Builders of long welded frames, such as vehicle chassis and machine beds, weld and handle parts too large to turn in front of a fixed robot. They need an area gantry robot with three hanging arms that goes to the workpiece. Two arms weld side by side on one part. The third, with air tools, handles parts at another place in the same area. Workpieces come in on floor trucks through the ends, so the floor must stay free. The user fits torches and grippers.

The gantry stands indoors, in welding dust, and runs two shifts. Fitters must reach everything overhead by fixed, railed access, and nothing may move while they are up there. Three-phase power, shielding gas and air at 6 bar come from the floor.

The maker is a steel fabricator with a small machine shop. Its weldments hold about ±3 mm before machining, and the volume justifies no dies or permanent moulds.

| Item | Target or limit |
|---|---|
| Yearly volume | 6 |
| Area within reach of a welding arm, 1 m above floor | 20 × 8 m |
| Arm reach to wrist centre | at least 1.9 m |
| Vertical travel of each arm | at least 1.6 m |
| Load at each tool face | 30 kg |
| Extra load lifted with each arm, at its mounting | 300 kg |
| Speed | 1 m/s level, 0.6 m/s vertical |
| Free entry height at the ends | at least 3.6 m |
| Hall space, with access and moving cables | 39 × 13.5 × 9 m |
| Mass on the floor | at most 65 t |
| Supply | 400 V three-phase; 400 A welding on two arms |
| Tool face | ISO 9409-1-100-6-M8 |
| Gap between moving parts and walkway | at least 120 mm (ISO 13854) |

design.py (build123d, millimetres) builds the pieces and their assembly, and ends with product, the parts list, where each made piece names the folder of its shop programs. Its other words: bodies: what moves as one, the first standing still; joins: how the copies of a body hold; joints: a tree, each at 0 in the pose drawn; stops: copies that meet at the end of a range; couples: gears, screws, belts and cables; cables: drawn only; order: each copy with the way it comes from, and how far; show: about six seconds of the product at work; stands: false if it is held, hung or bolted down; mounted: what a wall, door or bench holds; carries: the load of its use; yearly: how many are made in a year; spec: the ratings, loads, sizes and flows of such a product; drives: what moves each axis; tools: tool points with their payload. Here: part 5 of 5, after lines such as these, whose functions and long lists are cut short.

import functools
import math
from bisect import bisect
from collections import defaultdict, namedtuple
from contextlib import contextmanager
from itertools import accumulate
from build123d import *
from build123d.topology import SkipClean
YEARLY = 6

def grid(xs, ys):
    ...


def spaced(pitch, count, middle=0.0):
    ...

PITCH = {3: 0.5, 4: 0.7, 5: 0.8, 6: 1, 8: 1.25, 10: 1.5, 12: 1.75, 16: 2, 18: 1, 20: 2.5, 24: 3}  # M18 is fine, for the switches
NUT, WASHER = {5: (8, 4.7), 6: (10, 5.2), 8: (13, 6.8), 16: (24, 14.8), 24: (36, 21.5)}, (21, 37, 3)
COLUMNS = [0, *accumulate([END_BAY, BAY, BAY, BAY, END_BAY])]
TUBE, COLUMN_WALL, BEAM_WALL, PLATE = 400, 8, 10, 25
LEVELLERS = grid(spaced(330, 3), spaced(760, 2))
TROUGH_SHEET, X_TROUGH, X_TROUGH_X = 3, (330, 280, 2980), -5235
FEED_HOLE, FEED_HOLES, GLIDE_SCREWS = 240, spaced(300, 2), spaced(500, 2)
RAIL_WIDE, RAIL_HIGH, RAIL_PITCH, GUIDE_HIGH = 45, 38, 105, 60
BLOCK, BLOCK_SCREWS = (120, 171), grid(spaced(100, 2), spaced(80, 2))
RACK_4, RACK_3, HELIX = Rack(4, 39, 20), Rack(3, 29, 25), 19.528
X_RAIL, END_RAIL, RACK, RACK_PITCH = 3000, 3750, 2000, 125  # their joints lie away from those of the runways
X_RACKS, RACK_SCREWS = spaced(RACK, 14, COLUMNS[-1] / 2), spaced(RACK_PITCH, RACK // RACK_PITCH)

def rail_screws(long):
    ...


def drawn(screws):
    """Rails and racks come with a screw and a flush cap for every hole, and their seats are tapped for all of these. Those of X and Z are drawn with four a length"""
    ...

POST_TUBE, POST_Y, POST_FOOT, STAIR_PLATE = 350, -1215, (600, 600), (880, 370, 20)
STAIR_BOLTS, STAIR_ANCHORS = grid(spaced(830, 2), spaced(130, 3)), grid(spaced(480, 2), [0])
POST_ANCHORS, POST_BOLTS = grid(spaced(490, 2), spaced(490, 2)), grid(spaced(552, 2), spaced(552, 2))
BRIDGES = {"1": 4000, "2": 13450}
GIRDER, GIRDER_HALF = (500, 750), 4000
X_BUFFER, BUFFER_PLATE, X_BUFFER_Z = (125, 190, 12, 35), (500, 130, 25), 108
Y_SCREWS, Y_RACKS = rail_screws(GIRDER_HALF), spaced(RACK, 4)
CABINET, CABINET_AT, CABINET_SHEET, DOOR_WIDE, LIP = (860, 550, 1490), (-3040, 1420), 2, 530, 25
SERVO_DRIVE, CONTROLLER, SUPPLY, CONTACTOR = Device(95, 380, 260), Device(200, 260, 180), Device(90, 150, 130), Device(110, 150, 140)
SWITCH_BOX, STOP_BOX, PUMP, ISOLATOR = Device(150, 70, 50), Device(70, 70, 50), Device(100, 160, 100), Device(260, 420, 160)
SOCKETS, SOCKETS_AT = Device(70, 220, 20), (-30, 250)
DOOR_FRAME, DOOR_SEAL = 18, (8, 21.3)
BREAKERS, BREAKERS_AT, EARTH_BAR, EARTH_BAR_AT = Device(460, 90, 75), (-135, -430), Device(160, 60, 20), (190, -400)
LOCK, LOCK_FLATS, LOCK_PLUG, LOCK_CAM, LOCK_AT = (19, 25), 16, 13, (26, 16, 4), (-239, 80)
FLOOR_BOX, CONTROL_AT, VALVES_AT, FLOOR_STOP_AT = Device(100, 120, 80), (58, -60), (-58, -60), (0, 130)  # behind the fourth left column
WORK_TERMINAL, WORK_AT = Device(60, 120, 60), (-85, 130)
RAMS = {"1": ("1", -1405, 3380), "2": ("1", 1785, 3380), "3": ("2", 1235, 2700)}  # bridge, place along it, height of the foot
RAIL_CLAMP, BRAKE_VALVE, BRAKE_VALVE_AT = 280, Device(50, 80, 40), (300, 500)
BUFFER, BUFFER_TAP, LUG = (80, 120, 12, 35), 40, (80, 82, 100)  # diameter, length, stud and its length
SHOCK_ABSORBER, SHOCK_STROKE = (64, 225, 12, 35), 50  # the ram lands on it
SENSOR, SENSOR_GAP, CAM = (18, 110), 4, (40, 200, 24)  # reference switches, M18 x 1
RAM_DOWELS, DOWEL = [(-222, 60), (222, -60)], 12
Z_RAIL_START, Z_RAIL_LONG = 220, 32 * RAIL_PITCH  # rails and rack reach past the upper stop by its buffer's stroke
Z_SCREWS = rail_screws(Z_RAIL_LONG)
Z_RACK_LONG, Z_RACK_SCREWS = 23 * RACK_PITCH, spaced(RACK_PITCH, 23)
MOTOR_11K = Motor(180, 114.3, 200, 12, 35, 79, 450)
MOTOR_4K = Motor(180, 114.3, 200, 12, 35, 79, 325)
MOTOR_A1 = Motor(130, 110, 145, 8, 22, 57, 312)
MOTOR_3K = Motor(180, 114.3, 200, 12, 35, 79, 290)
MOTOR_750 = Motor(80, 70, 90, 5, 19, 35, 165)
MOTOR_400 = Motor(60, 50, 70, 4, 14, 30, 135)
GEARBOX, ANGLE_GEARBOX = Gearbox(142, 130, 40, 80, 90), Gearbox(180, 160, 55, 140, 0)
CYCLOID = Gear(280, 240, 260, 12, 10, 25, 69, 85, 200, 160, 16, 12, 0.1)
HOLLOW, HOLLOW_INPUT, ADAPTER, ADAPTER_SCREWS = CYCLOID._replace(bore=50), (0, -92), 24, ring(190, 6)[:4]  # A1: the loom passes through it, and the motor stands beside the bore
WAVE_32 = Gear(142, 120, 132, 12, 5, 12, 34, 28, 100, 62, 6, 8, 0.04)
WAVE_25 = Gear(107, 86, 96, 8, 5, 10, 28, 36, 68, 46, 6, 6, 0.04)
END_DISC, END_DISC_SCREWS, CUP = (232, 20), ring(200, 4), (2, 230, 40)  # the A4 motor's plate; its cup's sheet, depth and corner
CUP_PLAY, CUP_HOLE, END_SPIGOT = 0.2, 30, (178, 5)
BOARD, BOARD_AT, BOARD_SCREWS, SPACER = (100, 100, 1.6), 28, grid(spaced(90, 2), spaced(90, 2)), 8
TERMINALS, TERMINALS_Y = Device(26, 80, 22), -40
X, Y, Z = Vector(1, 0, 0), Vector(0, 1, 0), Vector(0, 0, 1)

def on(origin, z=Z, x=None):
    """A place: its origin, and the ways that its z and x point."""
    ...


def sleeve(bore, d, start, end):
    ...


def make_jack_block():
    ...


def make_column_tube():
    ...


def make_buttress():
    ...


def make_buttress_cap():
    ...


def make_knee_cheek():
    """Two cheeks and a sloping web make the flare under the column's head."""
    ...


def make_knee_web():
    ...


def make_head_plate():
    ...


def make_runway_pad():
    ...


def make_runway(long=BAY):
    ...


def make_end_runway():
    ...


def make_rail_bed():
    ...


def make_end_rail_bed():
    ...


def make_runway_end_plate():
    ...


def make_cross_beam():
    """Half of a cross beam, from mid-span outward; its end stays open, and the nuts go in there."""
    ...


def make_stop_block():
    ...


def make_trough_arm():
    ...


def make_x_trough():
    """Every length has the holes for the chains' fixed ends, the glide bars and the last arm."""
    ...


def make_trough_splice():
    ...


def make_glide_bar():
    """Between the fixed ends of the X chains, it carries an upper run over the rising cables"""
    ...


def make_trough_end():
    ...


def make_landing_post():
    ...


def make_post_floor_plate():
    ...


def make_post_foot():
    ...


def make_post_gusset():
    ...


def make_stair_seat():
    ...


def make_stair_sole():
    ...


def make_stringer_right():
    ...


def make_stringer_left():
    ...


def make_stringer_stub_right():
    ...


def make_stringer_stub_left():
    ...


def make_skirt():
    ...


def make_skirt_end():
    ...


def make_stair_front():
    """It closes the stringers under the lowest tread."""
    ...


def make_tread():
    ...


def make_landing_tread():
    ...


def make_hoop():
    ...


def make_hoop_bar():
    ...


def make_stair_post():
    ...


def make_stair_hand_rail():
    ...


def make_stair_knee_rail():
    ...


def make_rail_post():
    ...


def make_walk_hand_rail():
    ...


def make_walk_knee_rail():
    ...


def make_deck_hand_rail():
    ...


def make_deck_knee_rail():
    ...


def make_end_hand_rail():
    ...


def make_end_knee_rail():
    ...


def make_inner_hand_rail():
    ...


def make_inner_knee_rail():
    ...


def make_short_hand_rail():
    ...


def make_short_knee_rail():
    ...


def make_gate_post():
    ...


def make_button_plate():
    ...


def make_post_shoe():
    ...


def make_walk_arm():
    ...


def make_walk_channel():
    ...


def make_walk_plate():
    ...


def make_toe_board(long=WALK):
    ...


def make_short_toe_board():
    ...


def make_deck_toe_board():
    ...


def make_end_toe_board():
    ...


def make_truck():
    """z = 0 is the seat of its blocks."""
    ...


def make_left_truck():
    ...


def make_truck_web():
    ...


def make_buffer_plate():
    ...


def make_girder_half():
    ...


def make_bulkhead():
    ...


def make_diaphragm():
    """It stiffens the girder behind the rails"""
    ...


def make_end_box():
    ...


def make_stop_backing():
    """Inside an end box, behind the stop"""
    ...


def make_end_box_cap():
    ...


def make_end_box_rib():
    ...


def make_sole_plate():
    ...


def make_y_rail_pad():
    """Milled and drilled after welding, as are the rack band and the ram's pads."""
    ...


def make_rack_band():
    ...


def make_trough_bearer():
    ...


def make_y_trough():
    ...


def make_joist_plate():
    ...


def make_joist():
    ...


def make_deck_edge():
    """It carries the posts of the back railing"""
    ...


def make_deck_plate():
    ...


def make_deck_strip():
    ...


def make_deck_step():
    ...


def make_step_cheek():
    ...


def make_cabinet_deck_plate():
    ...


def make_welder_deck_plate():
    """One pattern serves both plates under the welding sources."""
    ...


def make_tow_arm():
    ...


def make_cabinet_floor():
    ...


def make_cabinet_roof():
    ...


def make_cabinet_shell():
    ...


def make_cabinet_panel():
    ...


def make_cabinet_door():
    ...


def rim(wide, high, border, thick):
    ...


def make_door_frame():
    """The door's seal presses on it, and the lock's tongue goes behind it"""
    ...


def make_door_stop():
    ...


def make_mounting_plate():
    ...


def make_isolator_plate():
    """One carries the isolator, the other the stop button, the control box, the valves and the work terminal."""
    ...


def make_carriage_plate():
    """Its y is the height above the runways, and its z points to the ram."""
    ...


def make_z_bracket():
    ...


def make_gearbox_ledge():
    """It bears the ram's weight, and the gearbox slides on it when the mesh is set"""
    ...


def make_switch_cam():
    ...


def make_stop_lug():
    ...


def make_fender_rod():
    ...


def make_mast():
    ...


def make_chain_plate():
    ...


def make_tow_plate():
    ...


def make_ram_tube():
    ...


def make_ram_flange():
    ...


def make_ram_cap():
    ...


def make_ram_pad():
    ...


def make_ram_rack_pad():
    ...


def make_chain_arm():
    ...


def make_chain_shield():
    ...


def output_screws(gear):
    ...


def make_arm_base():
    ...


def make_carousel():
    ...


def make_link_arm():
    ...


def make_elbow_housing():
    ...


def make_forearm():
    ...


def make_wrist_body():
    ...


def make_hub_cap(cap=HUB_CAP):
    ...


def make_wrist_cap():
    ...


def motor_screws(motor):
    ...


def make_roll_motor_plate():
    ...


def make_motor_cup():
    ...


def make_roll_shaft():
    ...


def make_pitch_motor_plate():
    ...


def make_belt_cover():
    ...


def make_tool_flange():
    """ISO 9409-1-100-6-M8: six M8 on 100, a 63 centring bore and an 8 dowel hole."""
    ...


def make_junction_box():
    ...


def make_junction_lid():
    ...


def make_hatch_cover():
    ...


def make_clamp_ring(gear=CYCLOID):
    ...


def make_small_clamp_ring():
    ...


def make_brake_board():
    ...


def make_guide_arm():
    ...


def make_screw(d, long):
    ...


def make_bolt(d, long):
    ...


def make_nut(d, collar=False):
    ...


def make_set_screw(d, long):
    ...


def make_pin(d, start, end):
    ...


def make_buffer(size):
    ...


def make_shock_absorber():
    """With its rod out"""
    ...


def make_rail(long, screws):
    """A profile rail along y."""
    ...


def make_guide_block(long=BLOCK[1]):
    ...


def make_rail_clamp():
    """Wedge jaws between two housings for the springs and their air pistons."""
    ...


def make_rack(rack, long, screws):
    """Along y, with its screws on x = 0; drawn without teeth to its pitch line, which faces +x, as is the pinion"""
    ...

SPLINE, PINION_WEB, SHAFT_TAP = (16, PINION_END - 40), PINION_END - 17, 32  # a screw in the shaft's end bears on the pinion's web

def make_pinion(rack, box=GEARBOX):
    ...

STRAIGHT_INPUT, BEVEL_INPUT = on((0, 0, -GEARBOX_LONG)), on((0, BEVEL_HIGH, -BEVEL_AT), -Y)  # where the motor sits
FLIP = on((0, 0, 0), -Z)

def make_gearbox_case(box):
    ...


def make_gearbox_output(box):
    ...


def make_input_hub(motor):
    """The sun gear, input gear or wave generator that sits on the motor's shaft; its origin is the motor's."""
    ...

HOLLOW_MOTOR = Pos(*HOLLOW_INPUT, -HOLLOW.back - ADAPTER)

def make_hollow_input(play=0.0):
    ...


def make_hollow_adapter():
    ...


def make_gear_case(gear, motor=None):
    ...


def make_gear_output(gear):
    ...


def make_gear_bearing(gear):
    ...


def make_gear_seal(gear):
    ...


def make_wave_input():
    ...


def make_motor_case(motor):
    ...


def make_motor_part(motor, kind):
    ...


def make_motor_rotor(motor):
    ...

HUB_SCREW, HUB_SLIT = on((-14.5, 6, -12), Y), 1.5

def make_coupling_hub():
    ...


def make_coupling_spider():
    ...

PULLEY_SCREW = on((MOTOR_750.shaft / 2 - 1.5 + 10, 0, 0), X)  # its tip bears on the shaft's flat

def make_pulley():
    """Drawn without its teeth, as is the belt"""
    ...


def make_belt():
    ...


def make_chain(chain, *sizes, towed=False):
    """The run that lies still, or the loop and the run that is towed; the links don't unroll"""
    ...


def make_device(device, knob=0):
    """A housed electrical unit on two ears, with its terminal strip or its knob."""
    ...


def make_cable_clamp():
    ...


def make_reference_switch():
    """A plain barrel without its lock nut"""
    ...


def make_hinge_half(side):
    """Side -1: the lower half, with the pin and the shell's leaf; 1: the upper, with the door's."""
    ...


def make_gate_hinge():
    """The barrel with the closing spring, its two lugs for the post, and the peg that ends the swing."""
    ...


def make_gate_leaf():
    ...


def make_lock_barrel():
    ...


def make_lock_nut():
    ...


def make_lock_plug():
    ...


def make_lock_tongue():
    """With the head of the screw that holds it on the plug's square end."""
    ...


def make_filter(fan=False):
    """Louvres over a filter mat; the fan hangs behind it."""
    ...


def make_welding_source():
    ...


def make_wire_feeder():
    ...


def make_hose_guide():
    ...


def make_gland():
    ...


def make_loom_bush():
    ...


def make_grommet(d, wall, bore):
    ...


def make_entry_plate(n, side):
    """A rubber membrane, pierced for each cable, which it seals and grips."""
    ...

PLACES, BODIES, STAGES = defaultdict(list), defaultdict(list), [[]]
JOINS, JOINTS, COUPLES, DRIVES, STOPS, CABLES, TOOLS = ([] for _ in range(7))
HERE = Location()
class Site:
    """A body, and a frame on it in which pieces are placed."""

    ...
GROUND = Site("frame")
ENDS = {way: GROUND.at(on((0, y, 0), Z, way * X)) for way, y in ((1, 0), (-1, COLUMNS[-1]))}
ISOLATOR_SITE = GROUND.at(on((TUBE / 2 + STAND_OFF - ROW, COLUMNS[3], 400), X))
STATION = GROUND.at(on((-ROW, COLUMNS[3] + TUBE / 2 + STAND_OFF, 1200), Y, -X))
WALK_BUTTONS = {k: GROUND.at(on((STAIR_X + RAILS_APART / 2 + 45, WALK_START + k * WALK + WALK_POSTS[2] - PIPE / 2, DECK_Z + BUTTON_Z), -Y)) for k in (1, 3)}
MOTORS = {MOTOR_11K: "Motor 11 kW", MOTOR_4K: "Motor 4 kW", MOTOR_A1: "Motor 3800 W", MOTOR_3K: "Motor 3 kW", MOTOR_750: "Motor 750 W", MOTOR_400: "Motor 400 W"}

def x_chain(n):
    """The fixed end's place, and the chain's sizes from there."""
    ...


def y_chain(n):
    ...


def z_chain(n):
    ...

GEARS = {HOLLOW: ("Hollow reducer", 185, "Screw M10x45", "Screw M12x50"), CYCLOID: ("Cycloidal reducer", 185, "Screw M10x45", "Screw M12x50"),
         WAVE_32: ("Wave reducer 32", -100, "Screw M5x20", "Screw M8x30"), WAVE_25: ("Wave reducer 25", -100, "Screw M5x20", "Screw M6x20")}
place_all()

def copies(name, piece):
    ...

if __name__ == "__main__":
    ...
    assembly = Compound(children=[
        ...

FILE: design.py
        *copies("Column tube", make_column_tube()),  # Column tube
        *copies("Buttress", make_buttress()),  # Buttress
        *copies("Buttress cap", make_buttress_cap()),  # Buttress cap
        *copies("Head plate", make_head_plate()),  # Head plate
        *copies("Knee cheek", make_knee_cheek()),  # Knee cheek
        *copies("Knee web", make_knee_web()),  # Knee web
        *copies("Nut M24", make_nut(24)),  # Nut M24
        *copies("Bolt M24x130", make_bolt(24, 130)),  # Bolt M24x130
        *copies("Washer M20", sleeve(*WASHER[:2], 0, WASHER[2])),  # Washer M20
        *copies("Bolt M20x70", make_bolt(20, 70)),  # Bolt M20x70
        *copies("Jack block", make_jack_block()),  # Jack block
        *copies("Screw M16x100", make_screw(16, 100)),  # Screw M16x100
        *copies("Bolt M20x130", make_bolt(20, 130)),  # Bolt M20x130
        *copies("Isolator plate", make_isolator_plate()),  # Isolator plate
        *copies("Screw M8x20", make_screw(8, 20)),  # Screw M8x20
        *copies("Lock nut M8", make_nut(8, collar=True)),  # Lock nut M8
        *copies("Mains isolator", make_device(ISOLATOR, 90)),  # Mains isolator
        *copies("Screw M5x12", make_screw(5, 12)),  # Screw M5x12
        *copies("Stop button", make_device(STOP_BOX, 40)),  # Stop button
        *copies("Control box", make_device(FLOOR_BOX)),  # Control box
        *copies("Valve block", make_device(FLOOR_BOX, 40)),  # Valve block
        *copies("Work terminal", make_device(WORK_TERMINAL)),  # Work terminal
        *copies("End runway", make_end_runway()),  # End runway
        *copies("End rail bed", make_end_rail_bed()),  # End rail bed
        *copies("Switch cam", make_switch_cam()),  # Switch cam
        *copies("Runway pad", make_runway_pad()),  # Runway pad
        *copies("Runway end plate", make_runway_end_plate()),  # Runway end plate
        *copies("Trough arm", make_trough_arm()),  # Trough arm
        *copies("X end rail", make_rail(END_RAIL, drawn(rail_screws(END_RAIL)))),  # X end rail
        *copies("Screw M12x40", make_screw(12, 40)),  # Screw M12x40
        *copies("Screw M8x45", make_screw(8, 45)),  # Screw M8x45
        *copies("Runway", make_runway()),  # Runway
        *copies("Rail bed", make_rail_bed()),  # Rail bed
        *copies("X rail", make_rail(X_RAIL, drawn(rail_screws(X_RAIL)))),  # X rail
        *copies("X rack", make_rack(RACK_4, RACK, drawn(RACK_SCREWS))),  # X rack
        *copies("Walk arm", make_walk_arm()),  # Walk arm
        *copies("Bolt M24x100", make_bolt(24, 100)),  # Bolt M24x100
        *copies("Cross beam", make_cross_beam()),  # Cross beam
        *copies("Bolt M16x50", make_bolt(16, 50)),  # Bolt M16x50
        *copies("Nut M16", make_nut(16)),  # Nut M16
        *copies("X trough", make_x_trough()),  # X trough
        *copies("Screw M6x16", make_screw(6, 16)),  # Screw M6x16
        *copies("Trough end", make_trough_end()),  # Trough end
        *copies("Trough splice", make_trough_splice()),  # Trough splice
        *copies("Screw M5x8", make_screw(5, 8)),  # Screw M5x8
        *copies("Trough grommet", make_grommet(FEED_HOLE, TROUGH_SHEET, FEED_HOLE - 8)),  # Trough grommet
        *copies("Glide bar", make_glide_bar()),  # Glide bar
        *copies("Post floor plate", make_post_floor_plate()),  # Post floor plate
        *copies("Post foot", make_post_foot()),  # Post foot
        *copies("Landing post", make_landing_post()),  # Landing post
        *copies("Stair seat", make_stair_seat()),  # Stair seat
        *copies("Post gusset", make_post_gusset()),  # Post gusset
        *copies("Bolt M16x45", make_bolt(16, 45)),  # Bolt M16x45
        *copies("Stair front", make_stair_front()),  # Stair front
        *copies("Stud M24x130", make_pin(24, -130, 0)),  # Stud M24x130
        *copies("Tread", make_tread()),  # Tread
        *copies("Landing tread", make_landing_tread()),  # Landing tread
        *copies("Stair sole", make_stair_sole()),  # Stair sole
        *copies("Stringer left", make_stringer_left()),  # Stringer left
        *copies("Skirt", make_skirt()),  # Skirt
        *copies("Stringer stub left", make_stringer_stub_left()),  # Stringer stub left

        *copies("Skirt end", make_skirt_end()),  # Skirt end
        *copies("Hoop", make_hoop()),  # Hoop
        *copies("Hoop bar", make_hoop_bar()),  # Hoop bar
        *copies("Post shoe", make_post_shoe()),  # Post shoe
        *copies("Stair post", make_stair_post()),  # Stair post
        *copies("Stair knee rail", make_stair_knee_rail()),  # Stair knee rail
        *copies("Stair hand rail", make_stair_hand_rail()),  # Stair hand rail
        *copies("Stringer right", make_stringer_right()),  # Stringer right
        *copies("Stringer stub right", make_stringer_stub_right()),  # Stringer stub right
        *copies("Stud M16x100", make_pin(16, -100, 0)),  # Stud M16x100
        *copies("Walk channel", make_walk_channel()),  # Walk channel
        *copies("Walk plate", make_walk_plate()),  # Walk plate
        *copies("Toe board", make_toe_board()),  # Toe board
        *copies("Rail post", make_rail_post()),  # Rail post
        *copies("Walk knee rail", make_walk_knee_rail()),  # Walk knee rail
        *copies("Walk hand rail", make_walk_hand_rail()),  # Walk hand rail
        *copies("Inner knee rail", make_inner_knee_rail()),  # Inner knee rail
        *copies("Inner hand rail", make_inner_hand_rail()),  # Inner hand rail
        *copies("Short knee rail", make_short_knee_rail()),  # Short knee rail
        *copies("Short hand rail", make_short_hand_rail()),  # Short hand rail
        *copies("Short toe board", make_short_toe_board()),  # Short toe board
        *copies("Stair gate hinge", make_gate_hinge()),  # Stair gate hinge
        *copies("Stair gate leaf", make_gate_leaf()),  # Stair gate leaf
        *copies("Gate hinge", make_gate_hinge()),  # Gate hinge
        *copies("Gate leaf", make_gate_leaf()),  # Gate leaf
        *copies("Button plate", make_button_plate()),  # Button plate
        *copies("Truck", make_truck()),  # Truck
        *copies("Left truck", make_left_truck()),  # Left truck
        *copies("Truck web", make_truck_web()),  # Truck web
        *copies("Buffer plate", make_buffer_plate()),  # Buffer plate
        *copies("Gate post", make_gate_post()),  # Gate post
        *copies("Bridge buffer", make_buffer(X_BUFFER)),  # Bridge buffer
        *copies("Guide block", make_guide_block()),  # Guide block
        *copies("Screw M12x60", make_screw(12, 60)),  # Screw M12x60
        *copies("Buffer", make_buffer(BUFFER)),  # Buffer
        *copies("Gearbox case", make_gearbox_case(GEARBOX)),  # Gearbox case
        *copies("Gearbox output", make_gearbox_output(GEARBOX)),  # Gearbox output
        *copies("Gearbox input", make_input_hub(MOTOR_4K)),  # Gearbox input
        *copies("Pinion m4", make_pinion(RACK_4)),  # Pinion m4
        *copies("Screw M16x50", make_screw(16, 50)),  # Screw M16x50
        *copies("Motor 4 kW stator", make_motor_part(MOTOR_4K, "stator")),  # Motor 4 kW stator
        *copies("Motor 4 kW case", make_motor_case(MOTOR_4K)),  # Motor 4 kW case
        *copies("Motor 4 kW brake", make_motor_part(MOTOR_4K, "brake")),  # Motor 4 kW brake
        *copies("Motor 4 kW encoder", make_motor_part(MOTOR_4K, "encoder")),  # Motor 4 kW encoder
        *copies("Motor 4 kW rotor", make_motor_rotor(MOTOR_4K)),  # Motor 4 kW rotor
        *copies("Reference switch", make_reference_switch()),  # Reference switch
        *copies("Girder half", make_girder_half()),  # Girder half
        *copies("Diaphragm", make_diaphragm()),  # Diaphragm
        *copies("Bulkhead", make_bulkhead()),  # Bulkhead
        *copies("End box", make_end_box()),  # End box
        *copies("Stop backing", make_stop_backing()),  # Stop backing
        *copies("End box cap", make_end_box_cap()),  # End box cap
        *copies("End box rib", make_end_box_rib()),  # End box rib
        *copies("Sole plate", make_sole_plate()),  # Sole plate
        *copies("Y rail pad", make_y_rail_pad()),  # Y rail pad
        *copies("Rack band", make_rack_band()),  # Rack band
        *copies("Trough bearer", make_trough_bearer()),  # Trough bearer
        *copies("Joist plate", make_joist_plate()),  # Joist plate
        *copies("Joist", make_joist()),  # Joist
        *copies("Deck edge", make_deck_edge()),  # Deck edge
        *copies("Deck plate", make_deck_plate()),  # Deck plate
        *copies("Cabinet deck plate", make_cabinet_deck_plate()),  # Cabinet deck plate
        *copies("Welder deck plate", make_welder_deck_plate()),  # Welder deck plate
        *copies("Deck strip", make_deck_strip()),  # Deck strip
        *copies("Step cheek", make_step_cheek()),  # Step cheek
        *copies("Deck step", make_deck_step()),  # Deck step
        *copies("Deck toe board", make_deck_toe_board()),  # Deck toe board
        *copies("End toe board", make_end_toe_board()),  # End toe board
        *copies("Deck knee rail", make_deck_knee_rail()),  # Deck knee rail
        *copies("Deck hand rail", make_deck_hand_rail()),  # Deck hand rail
        *copies("End knee rail", make_end_knee_rail()),  # End knee rail
        *copies("End hand rail", make_end_hand_rail()),  # End hand rail
        *copies("Bolt M20x55", make_bolt(20, 55)),  # Bolt M20x55
        *copies("Y rail", make_rail(GIRDER_HALF, Y_SCREWS)),  # Y rail
        *copies("Y rack", make_rack(RACK_3, RACK, RACK_SCREWS)),  # Y rack
        *copies("Screw M8x35", make_screw(8, 35)),  # Screw M8x35
        *copies("Y trough", make_y_trough()),  # Y trough
        *copies("Tow arm", make_tow_arm()),  # Tow arm
        *copies("Screw M12x30", make_screw(12, 30)),  # Screw M12x30
        *copies("Cabinet floor", make_cabinet_floor()),  # Cabinet floor
        *copies("Cabinet shell", make_cabinet_shell()),  # Cabinet shell
        *copies("Mounting plate", make_mounting_plate()),  # Mounting plate
        *copies("Cabinet panel", make_cabinet_panel()),  # Cabinet panel
        *copies("Cabinet roof", make_cabinet_roof()),  # Cabinet roof
        *copies("Door stop", make_door_stop()),  # Door stop
        *copies("Screw M8x25", make_screw(8, 25)),  # Screw M8x25
        *copies("Port grommet", make_entry_plate("1", -1)),  # Port grommet
        *copies("Entry plate 1", make_entry_plate("1", 1)),  # Entry plate 1
        *copies("Entry plate 2", make_entry_plate("2", 1)),  # Entry plate 2
        *copies("Servo drive", make_device(SERVO_DRIVE)),  # Servo drive
        *copies("Motion controller", make_device(CONTROLLER)),  # Motion controller
        *copies("Power supply", make_device(SUPPLY)),  # Power supply
        *copies("Safety contactor", make_device(CONTACTOR)),  # Safety contactor
        *copies("Breaker block", make_device(BREAKERS)),  # Breaker block
        *copies("Earth bar", make_device(EARTH_BAR)),  # Earth bar
        *copies("Filter fan", make_filter(fan=True)),  # Filter fan
        *copies("Screw M5x35", make_screw(5, 35)),  # Screw M5x35
        *copies("Lock nut M5", make_nut(5, collar=True)),  # Lock nut M5
        *copies("Outlet filter", make_filter()),  # Outlet filter
        *copies("Screw M5x16", make_screw(5, 16)),  # Screw M5x16
        *copies("Socket strip", make_device(SOCKETS)),  # Socket strip
        *copies("Cabinet door", make_cabinet_door()),  # Cabinet door
        *copies("Door frame", make_door_frame()),  # Door frame
        *copies("Door seal", rim(DOOR_WIDE - 8, CABINET[2] - 16, *DOOR_SEAL)),  # Door seal
        *copies("Main switch", make_device(SWITCH_BOX, 50)),  # Main switch
        *copies("Cable clamp", make_cable_clamp()),  # Cable clamp
        *copies("Lock barrel", make_lock_barrel()),  # Lock barrel
        *copies("Lock plug", make_lock_plug()),  # Lock plug
        *copies("Lock nut", make_lock_nut()),  # Lock nut
        *copies("Lock tongue", make_lock_tongue()),  # Lock tongue
        *copies("Hinge pin half", make_hinge_half(-1)),  # Hinge pin half
        *copies("Hinge socket half", make_hinge_half(1)),  # Hinge socket half
        *copies("Welding source", make_welding_source()),  # Welding source
        *copies("X chain 1 fixed", make_chain(*x_chain("1")[1])),  # X chain 1 fixed
        *copies("X chain 1 towed", make_chain(*x_chain("1")[1], towed=True)),  # X chain 1 towed
        *copies("Screw M6x25", make_screw(6, 25)),  # Screw M6x25
        *copies("Lock nut M6", make_nut(6, collar=True)),  # Lock nut M6
        *copies("Screw M6x20", make_screw(6, 20)),  # Screw M6x20
        *copies("X chain 2 fixed", make_chain(*x_chain("2")[1])),  # X chain 2 fixed
        *copies("X chain 2 towed", make_chain(*x_chain("2")[1], towed=True)),  # X chain 2 towed
        *copies("Stop block", make_stop_block()),  # Stop block
        *copies("Carriage plate", make_carriage_plate()),  # Carriage plate
        *copies("Z bracket", make_z_bracket()),  # Z bracket
        *copies("Gearbox ledge", make_gearbox_ledge()),  # Gearbox ledge
        *copies("Stop lug", make_stop_lug()),  # Stop lug
        *copies("Shock absorber", make_shock_absorber()),  # Shock absorber
        *copies("Mast", make_mast()),  # Mast
        *copies("Tow plate", make_tow_plate()),  # Tow plate
        *copies("Chain plate", make_chain_plate()),  # Chain plate
        *copies("Stud M12x50", make_pin(12, -50, 0)),  # Stud M12x50
        *copies("Fender rod", make_fender_rod()),  # Fender rod
        *copies("Pinion m3", make_pinion(RACK_3)),  # Pinion m3
        *copies("Motor 3 kW stator", make_motor_part(MOTOR_3K, "stator")),  # Motor 3 kW stator
        *copies("Motor 3 kW case", make_motor_case(MOTOR_3K)),  # Motor 3 kW case
        *copies("Motor 3 kW brake", make_motor_part(MOTOR_3K, "brake")),  # Motor 3 kW brake
        *copies("Motor 3 kW encoder", make_motor_part(MOTOR_3K, "encoder")),  # Motor 3 kW encoder
        *copies("Motor 3 kW rotor", make_motor_rotor(MOTOR_3K)),  # Motor 3 kW rotor
        *copies("Angle gearbox case", make_gearbox_case(ANGLE_GEARBOX)),  # Angle gearbox case
        *copies("Angle gearbox output", make_gearbox_output(ANGLE_GEARBOX)),  # Angle gearbox output
        *copies("Angle gearbox input", make_input_hub(MOTOR_11K)),  # Angle gearbox input
        *copies("Z pinion", make_pinion(RACK_4, ANGLE_GEARBOX)),  # Z pinion
        *copies("Motor 11 kW stator", make_motor_part(MOTOR_11K, "stator")),  # Motor 11 kW stator
        *copies("Motor 11 kW case", make_motor_case(MOTOR_11K)),  # Motor 11 kW case
        *copies("Motor 11 kW brake", make_motor_part(MOTOR_11K, "brake")),  # Motor 11 kW brake
        *copies("Motor 11 kW encoder", make_motor_part(MOTOR_11K, "encoder")),  # Motor 11 kW encoder
        *copies("Motor 11 kW rotor", make_motor_rotor(MOTOR_11K)),  # Motor 11 kW rotor
        *copies("Grease pump", make_device(PUMP, 90)),  # Grease pump
        *copies("Ram flange", make_ram_flange()),  # Ram flange
        *copies("Ram tube", make_ram_tube()),  # Ram tube
        *copies("Ram cap", make_ram_cap()),  # Ram cap
        *copies("Ram pad", make_ram_pad()),  # Ram pad
        *copies("Ram rack pad", make_ram_rack_pad()),  # Ram rack pad
        *copies("Chain arm", make_chain_arm()),  # Chain arm
        *copies("Z rail", make_rail(Z_RAIL_LONG, drawn(Z_SCREWS))),  # Z rail
        *copies("Z rack", make_rack(RACK_4, Z_RACK_LONG, drawn(Z_RACK_SCREWS))),  # Z rack
        *copies("Rail clamp", make_rail_clamp()),  # Rail clamp
        *copies("Brake valve", make_device(BRAKE_VALVE)),  # Brake valve
        *copies("Y chain 1 fixed", make_chain(*y_chain("1")[1])),  # Y chain 1 fixed
        *copies("Y chain 1 towed", make_chain(*y_chain("1")[1], towed=True)),  # Y chain 1 towed
        *copies("Z chain 1 fixed", make_chain(*z_chain("1")[1])),  # Z chain 1 fixed
        *copies("Z chain 1 towed", make_chain(*z_chain("1")[1], towed=True)),  # Z chain 1 towed
        *copies("Red chain plate", make_chain_plate()),  # Red chain plate
        *copies("Chain shield", make_chain_shield()),  # Chain shield
        *copies("Y chain 2 fixed", make_chain(*y_chain("2")[1])),  # Y chain 2 fixed
        *copies("Y chain 2 towed", make_chain(*y_chain("2")[1], towed=True)),  # Y chain 2 towed
        *copies("Z chain 2 fixed", make_chain(*z_chain("2")[1])),  # Z chain 2 fixed
        *copies("Z chain 2 towed", make_chain(*z_chain("2")[1], towed=True)),  # Z chain 2 towed
        *copies("Y chain 3 fixed", make_chain(*y_chain("3")[1])),  # Y chain 3 fixed
        *copies("Y chain 3 towed", make_chain(*y_chain("3")[1], towed=True)),  # Y chain 3 towed
        *copies("Z chain 3 fixed", make_chain(*z_chain("3")[1])),  # Z chain 3 fixed
        *copies("Z chain 3 towed", make_chain(*z_chain("3")[1], towed=True)),  # Z chain 3 towed
        *copies("Screw M16x180", make_screw(16, 180)),  # Screw M16x180
        *copies("Screw M16x200", make_screw(16, 200)),  # Screw M16x200
        *copies("Arm base", make_arm_base()),  # Arm base
        *copies("Loom bush", make_loom_bush()),  # Loom bush
        *copies("Dowel 12x40", make_pin(DOWEL, 0, 40)),  # Dowel 12x40
        *copies("Hollow reducer input", make_hollow_input()),  # Hollow reducer input
        *copies("Hollow reducer output", make_gear_output(HOLLOW)),  # Hollow reducer output
        *copies("Hollow reducer case", make_gear_case(HOLLOW)),  # Hollow reducer case
        *copies("Hollow reducer bearing", make_gear_bearing(HOLLOW)),  # Hollow reducer bearing
        *copies("Hollow reducer seal", make_gear_seal(HOLLOW)),  # Hollow reducer seal
        *copies("Screw M10x45", make_screw(10, 45)),  # Screw M10x45
        *copies("Motor adapter", make_hollow_adapter()),  # Motor adapter
        *copies("Motor 3800 W stator", make_motor_part(MOTOR_A1, "stator")),  # Motor 3800 W stator
        *copies("Motor 3800 W case", make_motor_case(MOTOR_A1)),  # Motor 3800 W case
        *copies("Motor 3800 W brake", make_motor_part(MOTOR_A1, "brake")),  # Motor 3800 W brake
        *copies("Motor 3800 W encoder", make_motor_part(MOTOR_A1, "encoder")),  # Motor 3800 W encoder
        *copies("Motor 3800 W rotor", make_motor_rotor(MOTOR_A1)),  # Motor 3800 W rotor
        *copies("Hatch cover", make_hatch_cover()),  # Hatch cover
        *copies("Junction box", make_junction_box()),  # Junction box
        *copies("Cable gland", make_gland()),  # Cable gland
        *copies("Board spacer", sleeve(3.2, 6, 0, SPACER)),  # Board spacer
        *copies("Brake board", make_brake_board()),  # Brake board
        *copies("Screw M3x16", make_screw(3, 16)),  # Screw M3x16
        *copies("Terminal strip", make_device(TERMINALS)),  # Terminal strip
        *copies("Screw M5x10", make_screw(5, 10)),  # Screw M5x10
        *copies("Junction lid", make_junction_lid()),  # Junction lid
        *copies("Screw M16x75", make_screw(16, 75)),  # Screw M16x75
        *copies("Carousel", make_carousel()),  # Carousel
        *copies("Clamp ring", make_clamp_ring()),  # Clamp ring
        *copies("Screw M12x50", make_screw(12, 50)),  # Screw M12x50
        *copies("Hub cap", make_hub_cap()),  # Hub cap
        *copies("Guide arm", make_guide_arm()),  # Guide arm
        *copies("Hose guide", make_hose_guide()),  # Hose guide
        *copies("Cycloidal reducer input", make_input_hub(MOTOR_4K)),  # Cycloidal reducer input
        *copies("Cycloidal reducer output", make_gear_output(CYCLOID)),  # Cycloidal reducer output
        *copies("Cycloidal reducer case", make_gear_case(CYCLOID, MOTOR_4K)),  # Cycloidal reducer case
        *copies("Cycloidal reducer bearing", make_gear_bearing(CYCLOID)),  # Cycloidal reducer bearing
        *copies("Cycloidal reducer seal", make_gear_seal(CYCLOID)),  # Cycloidal reducer seal
        *copies("Link arm", make_link_arm()),  # Link arm
        *copies("Elbow housing", make_elbow_housing()),  # Elbow housing
        *copies("Wave reducer 32 input", make_wave_input()),  # Wave reducer 32 input
        *copies("Wave reducer 32 output", make_gear_output(WAVE_32)),  # Wave reducer 32 output
        *copies("Wave reducer 32 case", make_gear_case(WAVE_32)),  # Wave reducer 32 case
        *copies("Wave reducer 32 bearing", make_gear_bearing(WAVE_32)),  # Wave reducer 32 bearing
        *copies("Wave reducer 32 seal", make_gear_seal(WAVE_32)),  # Wave reducer 32 seal
        *copies("Screw M5x20", make_screw(5, 20)),  # Screw M5x20
        *copies("Roll motor plate", make_roll_motor_plate()),  # Roll motor plate
        *copies("Motor 750 W stator", make_motor_part(MOTOR_750, "stator")),  # Motor 750 W stator
        *copies("Motor 750 W case", make_motor_case(MOTOR_750)),  # Motor 750 W case
        *copies("Motor 750 W brake", make_motor_part(MOTOR_750, "brake")),  # Motor 750 W brake
        *copies("Motor 750 W encoder", make_motor_part(MOTOR_750, "encoder")),  # Motor 750 W encoder
        *copies("Motor 750 W rotor", make_motor_rotor(MOTOR_750)),  # Motor 750 W rotor
        *copies("Roll shaft", make_roll_shaft()),  # Roll shaft
        *copies("Coupling hub", make_coupling_hub()),  # Coupling hub
        *copies("Coupling spider", make_coupling_spider()),  # Coupling spider
        *copies("Dowel 6x16", make_pin(6, 0, 16)),  # Dowel 6x16
        *copies("Small clamp ring", make_small_clamp_ring()),  # Small clamp ring
        *copies("Screw M6x30", make_screw(6, 30)),  # Screw M6x30
        *copies("Motor cup", make_motor_cup()),  # Motor cup
        *copies("Cup plug", make_grommet(CUP_HOLE, CUP[0], 0)),  # Cup plug
        *copies("Wire feeder", make_wire_feeder()),  # Wire feeder
        *copies("Forearm", make_forearm()),  # Forearm
        *copies("Screw M8x30", make_screw(8, 30)),  # Screw M8x30
        *copies("Pitch motor plate", make_pitch_motor_plate()),  # Pitch motor plate
        *copies("Pulley", make_pulley()),  # Pulley
        *copies("Set screw M5x10", make_set_screw(5, 10)),  # Set screw M5x10
        *copies("Belt", make_belt()),  # Belt
        *copies("Belt cover", make_belt_cover()),  # Belt cover
        *copies("Screw M5x30", make_screw(5, 30)),  # Screw M5x30
        *copies("Wrist body", make_wrist_body()),  # Wrist body
        *copies("Wave reducer 25 input", make_input_hub(MOTOR_400)),  # Wave reducer 25 input
        *copies("Wave reducer 25 output", make_gear_output(WAVE_25)),  # Wave reducer 25 output
        *copies("Wave reducer 25 case", make_gear_case(WAVE_25, MOTOR_400)),  # Wave reducer 25 case
        *copies("Wave reducer 25 bearing", make_gear_bearing(WAVE_25)),  # Wave reducer 25 bearing
        *copies("Wave reducer 25 seal", make_gear_seal(WAVE_25)),  # Wave reducer 25 seal
        *copies("Motor 400 W stator", make_motor_part(MOTOR_400, "stator")),  # Motor 400 W stator
        *copies("Motor 400 W case", make_motor_case(MOTOR_400)),  # Motor 400 W case
        *copies("Motor 400 W brake", make_motor_part(MOTOR_400, "brake")),  # Motor 400 W brake
        *copies("Motor 400 W encoder", make_motor_part(MOTOR_400, "encoder")),  # Motor 400 W encoder
        *copies("Motor 400 W rotor", make_motor_rotor(MOTOR_400)),  # Motor 400 W rotor
        *copies("Screw M4x12", make_screw(4, 12)),  # Screw M4x12
        *copies("Wrist cap", make_wrist_cap()),  # Wrist cap
        *copies("Tool flange", make_tool_flange()),  # Tool flange
    ])

WHITE, ORANGE, YELLOW, DARK, BLACK, RED = "#e8e9eb paint", "#f47413 paint", "#f9a13c paint", "#3d4552 paint", "#1e1e22 paint", "#6e2430 paint"
STEEL, SHEET, CAST, ALLOY = "mild steel S235", "steel DC01", "aluminium A356", "aluminium 6061-T6"
MADE = {
    (STEEL, WHITE): "Floor plate, Foot plate, Column tube, Buttress, Buttress cap, Knee cheek, Knee web, Head plate, Runway pad, Runway, End runway, Rail bed, End rail bed, Runway end plate, "
                    "Cross beam, Stop block, Trough arm, X trough, Landing post, Post gusset, Post floor plate, Post foot, Stair seat, Walk arm, Isolator plate, Truck, Left truck, Bulkhead, End box, "
                    "End box cap, End box rib, Sole plate, Y rail pad, Rack band, Trough bearer, Y trough, Joist plate, Joist, Deck plate, Cabinet deck plate, Welder deck plate, Tow arm, "
                    "Mounting plate, Carriage plate, Z bracket, Stop lug, Fender rod, Mast, Chain plate, Tow plate, Trough end, Deck edge, Stop backing, Gearbox ledge, Switch cam, "
                    "Trough splice, Truck web, Buffer plate, Deck strip, Deck step, Step cheek, Deck toe board, End toe board",
    (STEEL, ORANGE): "Stair sole, Stair front, Stringer left, Stringer right, Stringer stub left, Stringer stub right, Skirt, Skirt end, Tread, Landing tread, Walk channel, Walk plate, "
                     "Toe board, Short toe board, Girder half, Diaphragm, Ram tube, Ram flange, Ram cap, Ram pad, Ram rack pad, Chain arm, Chain shield",
    (STEEL, YELLOW): "Post shoe, Hoop, Hoop bar, Stair post, Stair hand rail, Stair knee rail, Rail post, Walk hand rail, Walk knee rail, Deck hand rail, Deck knee rail, End hand rail, End knee rail, "
                     "Inner hand rail, Inner knee rail, Short hand rail, Short knee rail, Gate post, Button plate",
    (STEEL, BLACK): "Jack block, Guide arm",
    (STEEL, RED): "Red chain plate",
    (STEEL, DARK): "Cabinet floor, Door stop",
    (STEEL, "zinc steel"): "Pitch motor plate",
    (SHEET, DARK): "Cabinet shell, Cabinet panel, Cabinet roof, Door frame",
    (SHEET, ORANGE): "Cabinet door",
    (CAST, BLACK): "Arm base",
    (CAST, ORANGE): "Carousel, Link arm, Elbow housing, Forearm, Wrist body",
    (ALLOY, ORANGE): "Hub cap, Wrist cap, Belt cover",
    (ALLOY, BLACK): "Junction box",
    (ALLOY, "aluminium"): "Roll motor plate",
    ("aluminium 5052-H32", BLACK): "Junction lid, Hatch cover",
    ("aluminium 1050-H14", ORANGE): "Motor cup",
    ("steel C45", "blackened steel"): "Roll shaft, Clamp ring, Small clamp ring",
    ("acetal (POM)", "black plastic"): "Glide bar",
    ("steel C45", ORANGE): "Tool flange",
    ("FR4", "green plastic"): "Brake board",
}
PIECES = {name: {"folder": name.removeprefix("Red ").lower().replace(" ", "_"), "material": material, "finish": finish}
          for (material, finish), names in MADE.items() for name in names.split(", ")}


def threads(spots, d, depth, face=HERE, male=False, pitch=None):
    return [{"male": male, "d": d, "pitch": pitch or PITCH[d], "from": Site("", face).point(x, y, 0), "to": Site("", face).point(x, y, -depth)} for x, y in spots]


def buy(name, sold_as, kilograms, finish="steel", material="steel", **more):
    PIECES[name] = {"bought": sold_as, "grams": round(1000 * kilograms, 1), "finish": finish, "material": material, **more}


PIECES["Cross beam"]["inside"] = "blackened steel"  # unpainted mill scale
PIECES["Foot plate"]["threads"] = threads(LEVELLERS, 24, PLATE, Pos(0, 0, PLATE))
PIECES["Post floor plate"]["threads"] = threads(POST_ANCHORS, 24, PLATE, Pos(0, 0, PLATE)) + threads(POST_BOLTS, 16, PLATE, Pos(0, 0, PLATE))
PIECES["Stair seat"]["threads"] = threads(STAIR_BOLTS, 16, STAIR_PLATE[2], Pos(0, 0, STAIR_PLATE[2]))
for name in PLACES:
    kind, _, size = name.rpartition(" ")
    if standard := {"Screw": "ISO4762", "Bolt": "ISO4017", "Nut": "ISO4032", "Lock nut": "ISO7040", "Washer": "ISO7089", "Set screw": "ISO4026", "Stud": "ROD", "Dowel": "ISO2338"}.get(kind):
        PIECES[name] = {"bought": f"{standard} {size}", "finish": "blackened steel"}
for motor, rating, kilograms in ((MOTOR_11K, "11 kW, 35 N m, 3000 rpm, 23 A", 42), (MOTOR_4K, "4 kW, 15.3 N m, 2500 rpm, 9 A", 24),
                                 (MOTOR_A1, "3.8 kW, 15 N m, 2500 rpm, 9 A", 14), (MOTOR_3K, "3 kW, 11.5 N m, 2500 rpm, 7 A", 20),
                                 (MOTOR_750, "750 W, 2.4 N m, 3000 rpm, 2.2 A", 3.4), (MOTOR_400, "400 W, 1.27 N m, 3000 rpm, 1.3 A", 1.7)):
    for part, share in (("case", 0.3), ("stator", 0.36), ("rotor", 0.22), ("brake", 0.1), ("encoder", 0.02)):
        buy(f"{MOTORS[motor]} {part}", f"AC servo motor 400 V {rating}, with 24 V spring brake and absolute encoder", share * kilograms, {"case": BLACK, "stator": "copper"}.get(part, "steel"))
for kind, box, sold_as, seat, kilograms in (("Gearbox", GEARBOX, "planetary gearbox 142, 10 to 1, 450 N m, 9.4 kN radial", STRAIGHT_INPUT, 18),
                                            ("Angle gearbox", ANGLE_GEARBOX, "bevel planetary gearbox 180, 20 to 1, 1100 N m, taper roller bearings for 18 kN radial", BEVEL_INPUT, 54)):
    sold_as += ", with slotted flange and splined shaft"
    buy(f"{kind} case", sold_as, 0.7 * kilograms, "#a9adb2 paint", threads=threads(motor_screws(MOTOR_4K), 12, 25, seat * FLIP))
    buy(f"{kind} output", sold_as, 0.25 * kilograms, threads=threads([(0, 0)], 16, SHAFT_TAP, Pos(0, 0, SPLINE[1])))
    buy(f"{kind} input", sold_as, 0.9)
for gear, sold_as, motor, kilograms in ((CYCLOID, "sealed cycloidal reducer 250 with motor flange, 185 to 1, rated 2450 N m, peak 6100 N m", MOTOR_4K, 32),
                                        (HOLLOW, "sealed hollow cycloidal reducer 250 with offset input, bore 50, 185 to 1, rated 2450 N m, peak 6100 N m", None, 32),
                                        (WAVE_32, "hat-type strain wave reducer unit 32 with input shaft, 100 to 1, 137 N m, output bearing for 580 N m of tilt", None, 4.4),
                                        (WAVE_25, "strain wave reducer unit 25 with motor flange, 100 to 1, 67 N m", MOTOR_400, 1.9)):
    kind = GEARS[gear][0]
    buy(f"{kind} case", sold_as, 0.62 * kilograms, threads=threads(motor_screws(motor), motor.screw, 2 * motor.screw + 1, on((0, 0, -gear.back), -Z)) if motor else [])
    buy(f"{kind} output", sold_as, 0.28 * kilograms, threads=threads(output_screws(gear), gear.out_screw, 2 * gear.out_screw + 3, Pos(0, 0, gear.front)))
    buy(f"{kind} bearing", sold_as, 0.06 * kilograms)
    buy(f"{kind} input", sold_as, (0.02 if gear.bore else 0.038) * kilograms)
    buy(f"{kind} seal", sold_as, 0.002 * kilograms, "black rubber", "rubber NBR")
PIECES["Hollow reducer case"]["threads"] = threads([(x, -y) for x, y in ADAPTER_SCREWS], 10, 24, on((0, 0, -HOLLOW.back), -Z))
buy("Motor adapter", "motor flange 130 for the hollow cycloid", 7, threads=threads(motor_screws(MOTOR_A1), 8, 17, HOLLOW_MOTOR * FLIP))
GUIDE = "profile rail and carriage 45, long flanged, 94 kN, with capped screws M12 x 40 every 105"
for name, long in (("X rail", X_RAIL), ("X end rail", END_RAIL), ("Y rail", GIRDER_HALF), ("Z rail", Z_RAIL_LONG)):
    buy(name, GUIDE, 0.0104 * long, "ground steel", "bearing steel")
buy("Guide block", GUIDE, 3.7, "ground steel", "bearing steel", threads=threads(BLOCK_SCREWS, 12, 22, Pos(0, 0, GUIDE_HIGH)))
buy("Rail clamp", "spring-applied safety brake for profile rail 45, 9 kN, opened by tandem air pistons at 6 bar", 7.5, "blackened steel", threads=threads(BLOCK_SCREWS, 12, 22, Pos(0, 0, GUIDE_HIGH)))
for name, rack, long in (("X rack", RACK_4, RACK), ("Z rack", RACK_4, Z_RACK_LONG), ("Pinion m4", RACK_4, 200), ("Z pinion", RACK_4, 215), ("Y rack", RACK_3, RACK), ("Pinion m3", RACK_3, 270)):
    buy(name, f"helical rack and pinion set, module {rack.module}, hardened and ground, with capped screws M8 every 125", 7e-6 * rack.size ** 2 * long, "blackened steel" if rack == RACK_3 else "steel")
for axis, sizes, numbers in (("X", x_chain, BRIDGES), ("Y", y_chain, RAMS), ("Z", z_chain, RAMS)):
    for n in numbers:
        chain, loop, *_, end = sizes(n)[1]
        metres = (2 * loop - end[0] + math.pi * chain.radius) / 1000
        lying = loop / 1000 if chain.lying > 0 else 0.15
        for part, long in (("fixed", lying), ("towed", metres - lying)):
            buy(f"{axis} chain {n} {part}", f"energy chain {chain.wide} x {chain.high}, {metres:.1f} m, with end brackets", 4.5 * long, "#2b2d33 plastic", "PA6-GF30")
buy("Buffer", "cellular crane buffer 80 x 120, 550 J, 31 kN, with stud M12 x 35", 0.5, "black rubber", "rubber", threads=threads([(0, 0)], *BUFFER[2:], male=True))
buy("Bridge buffer", "cellular crane buffer 125 x 190, 2100 J, 65 kN, with stud M12 x 35", 1.6, "black rubber", "rubber", threads=threads([(0, 0)], *X_BUFFER[2:], male=True))
buy("Shock absorber", "hydraulic shock absorber 64 x 225, stroke 50, 1870 J, with stud M12 x 35", 2.9, "blackened steel", threads=threads([(0, 0)], *SHOCK_ABSORBER[2:], male=True))
for kind, more in (("Gate", ""), ("Stair gate", ", and a two-channel hinge switch 24 V")):
    for part, kilograms in (("hinge", 3.5), ("leaf", 6)):
        buy(f"{kind} {part}", f"self-closing safety gate 750 x 530 with a spring hinge for welding{more}", kilograms, YELLOW, STEEL)
COUPLING = "backlash-free jaw coupling 40 x 66, 21 N m, with clamp hubs, bores 19"
buy("Coupling hub", COUPLING, 0.07, "aluminium", "aluminium", threads=threads([(0, 0)], 6, 14, HUB_SCREW * Pos(0, 0, -6 - HUB_SLIT / 2)))
buy("Coupling spider", COUPLING, 0.012, "#c0281e plastic", "TPU")
buy("Brake valve", "monitored double solenoid valve 3/2, 24 V 4 W, 10 bar, venting without current", 0.4, "aluminium", "aluminium")
buy("Work terminal", "insulated terminal block 1000 A, with studs for two work leads and the fixture's", 1.2, "black plastic", "copper")
buy("Servo drive", "regenerative three-axis servo drive 400 V, 3 x 25 A, 60 A peak, with encoder inputs, safe torque off and monitored two-pole brake outputs", 9, "#8d9299 plastic")
buy("Motion controller", "robot and safety controller 24 V 60 W, EtherCAT", 4, "#8d9299 plastic")
buy("Power supply", "power supply 400 V to 24 V 60 A, with fused outputs", 2, "aluminium")
buy("Safety contactor", "safety contactor 400 V 115 A, coil 24 V", 2.4, "#8d9299 plastic")
buy("Main switch", "main switch 400 V 125 A with rotary handle", 0.7, "black plastic", "PC V0")
buy("Stop button", "emergency stop station, two channels, 24 V", 0.25, "#c0281e plastic", "PC V0")
buy("Socket strip", "front panel interface 24 V, with capped sockets for teach pendant and service", 0.4, "#a9adb2 plastic", "PC V0")
buy("Mains isolator", "lockable mains isolator 400 V 250 A in its enclosure, with fused ways of 125 A and 100 A", 12, RED)
buy("Reference switch", "inductive switch M18 x 1, 24 V, range 8, with lock nut and plug", 0.1, "chrome", "brass",
    threads=threads([(0, 0)], SENSOR[0], SENSOR[1] - 10, Pos(0, 0, SENSOR[1] - 10), male=True, pitch=1))
buy("Grease pump", "automatic grease pump 24 V, 400 cm3", 1.8, "#55585e plastic", "PA6-GF30")
for name in ("Hinge pin half", "Hinge socket half"):
    buy(name, "lift-off hinge with two leaves for welding, 120 long, 90 kg a pair", 0.11, DARK, STEEL)
CAM_LOCK = "keyed quarter-turn latch with L-handle and screwed-on tongue, barrel 19, grip 25"
buy("Lock barrel", CAM_LOCK, 0.025, "chrome", "zinc die-cast", threads=threads([(0, 0)], *LOCK, male=True, pitch=1))
buy("Lock nut", CAM_LOCK, 0.003, "zinc steel", threads=threads([(0, 0)], LOCK[0], 3, Pos(0, 0, -CABINET_SHEET), pitch=1))
buy("Lock plug", CAM_LOCK, 0.14, BLACK, "zinc die-cast")
buy("Lock tongue", CAM_LOCK, 0.024, "zinc steel")
buy("Filter fan", "cabinet filter fan 24 V 80 W, 700 m3/h", 3, "#8d9299 plastic", "ABS")  # 2.3 kW at 10 K, against 1.6 kW of losses
buy("Outlet filter", "cabinet outlet filter with louvres, 320 x 320", 0.7, "#8d9299 plastic", "ABS")
buy("Breaker block", "busbar block with nine three-pole circuit breakers 400 V 32 A and one of 6 A", 3.6, "#8d9299 plastic", "PA6 V0")
buy("Cable clamp", "stacked strain relief clamp for three cables", 0.13, "black plastic", "PA6")
buy("Earth bar", "protective earth bar with terminals", 0.5, "copper", "copper")
buy("Control box", "terminal box 24 V for field bus, stop circuit and the gate switches of the cell's fence", 0.8, "#8d9299 plastic", "PC V0")
buy("Valve block", "manifold with seven shut-off valves, two for shielding gas and five for air, 10 bar", 1.5, "aluminium", "aluminium")
buy("Welding source", "MIG welding power source 400 V 16 kW, 400 A, with field bus", 75, "#c0202c paint")
buy("Wire feeder", "robot wire feeder 42 V with spool case", 9, "#26272b plastic", "PA6-GF30")
buy("Hose guide", "dress pack guide block for two 50 hoses", 1.4, "#303034 plastic", "PA6-GF30", threads=threads(grid(spaced(100, 2), [0]), 8, 20, FLIP))
buy("Pulley", "timing pulley HTD 5M, 30 teeth, 15 mm belt, bore 19 with flat", 0.09, "aluminium", "aluminium", threads=threads([(0, 0)], 5, 15, PULLEY_SCREW * Pos(0, 0, 5)))
buy("Belt", "timing belt HTD 5M, 15 wide, endless, 650 long", 0.04, "black rubber", "rubber")
buy("Cable gland", "cable gland M20 x 1.5", 0.012, "#d8d8d8 plastic", "PA6", threads=threads([(0, 0)], 20, 10, male=True, pitch=1.5))
buy("Cup plug", "blind rubber grommet for a 30 hole", 0.005, "black rubber", "rubber")
for name in ("Port grommet", "Entry plate 1", "Entry plate 2"):
    buy(name, "rubber membrane cable entry for a 180 hole, IP54", 0.2, "black rubber", "rubber")
buy("Trough grommet", "rubber edge grommet for a 240 hole", 0.05, "black rubber", "rubber")
buy("Door seal", "self-adhesive foam rubber sealing strip 8 x 30", 0.15, "black rubber", "foam")  # drawn as the shut door squeezes it
buy("Loom bush", "rubber cable bush for a 44 hole", 0.01, "black rubber", "rubber")

buy("Terminal strip", "terminal strip 400 V 24 A, 20 ways", 0.09, "#8d9299 plastic", "PA6 V0")
buy("Board spacer", "round spacer M3 x 8, bore 3.2, outside 6, nylon", 0.0002, "white plastic", "PA6")


def arm_pose(n, *angles):
    return {f"arm {n} A{k}": angle for k, angle in enumerate(angles, 1)}


product = {
    "name": "Area gantry robot with three hanging arms",
    "yearly": YEARLY,
    "pieces": PIECES,
    "bodies": dict(BODIES),
    "joins": JOINS,
    "joints": JOINTS,
    "stops": STOPS,
    "couples": COUPLES,
    "drives": DRIVES,
    "tools": TOOLS,
    # 400 V 3 ph, 125 A to bridge 1 and 100 A to bridge 2: fused isolator on the fourth left column > X chain > main switch > two safety contactors in series
    # > a 32 A breaker for each servo drive (60 A together) and each welding source (25 A).
    # Welding, 400 A: each source > hose > wire feeder, where the user's torch plugs in; back from the fixture > work terminal > a 95 mm2 lead in the X chain > source. The field bus runs the sources.
    # Gas and air, 6 bar: valve block > X chain > welding sources and the rear arm; and on by the Y chain > each carriage's brake valve > its two rail clamps.
    # Earth: isolator > frame, and > each cabinet's earth bar > shell, door, and every motor by a core of its cable.
    # 24 V, 60 A: the cabinet's supply (6 A breaker, before the contactors) > controller, fan, contactor coils, reference switches, grease pumps, brake valves, and the drives' brake outputs.
    # Every motor has a drive channel of its own, with a monitored output that cuts both leads of its brake (0.75 A), and with 5 V, 0.15 A and a data pair for its encoder.
    # X motors (9 A, 23 A peak), their brakes and encoders, X reference switches: drive channels and controller inputs, by cables over the deck.
    # Y (7 A, 18 A peak) and Z motors (23 A, 42 A peak), brakes, encoders, brake valve, pump and switches: by the Y chain and the carriage's mast.
    # Arm motors (9 to 1.3 A): by the Y and Z chains to the terminal strip in the base's junction box, and on through the arm; their brakes and encoders likewise, by the brake board.
    # The stop buttons (one at the floor, two on the walkway, one on each cabinet) and the stair gate's switch have two channels that open the contactors and torque-off inputs
    # of both bridges, until they are reset at the floor: drives and welding sources go dead, and all brakes close.
    # Plugs, lugs and cable ties aren't drawn
    "cables": CABLES,
    "order": STAGES[0],
    "show": [
        {"move": {"X1": -2000, "X2": -3000, "Y1": -900, "Y2": 700, "Y3": -2300,
                  **arm_pose(1, 35, -35, 45, 0, -80, 0), **arm_pose(2, -35, -35, 45, 0, -80, 0), **arm_pose(3, 0, -35, 45, 0, -80, 0)}, "seconds": 3},
        {"move": {"Z1": -920, "Z2": -920, "Z3": -240}, "seconds": 1.6},
        {"move": {"Z1": -100, "Z2": -100, "Z3": 0, "Y1": 300, "Y2": 400, "Y3": -1000,
                  **arm_pose(1, -70, -55, 40, 60, -50, 180), **arm_pose(2, 70, -10, 30, -60, -50, -180), **arm_pose(3, 70, -55, 40, 60, -50, 180)}, "seconds": 1.6},
        {"move": {**{joint: 0 for joint in ("X1", "X2", "Y1", "Y2", "Y3", "Z1", "Z2", "Z3")}, **{joint: 0 for n in RAMS for joint in arm_pose(n, *range(6))}}, "seconds": 3},
    ],
    "stands": False,
    "mounted": [*(f"Floor plate-{k + 1}" for k in range(2 * len(COLUMNS))), "Post floor plate-1", "Stair seat-2"],  # anchored through their open holes
    "carries": [{"on": [f"Ram flange-{n}"], "newtons": 3000} for n in RAMS],  # a ram lifts 300 kg at its foot; its arm takes 30 kg at the flange
    "spec": {"grams": 55_000_000, "volts": 400},
}
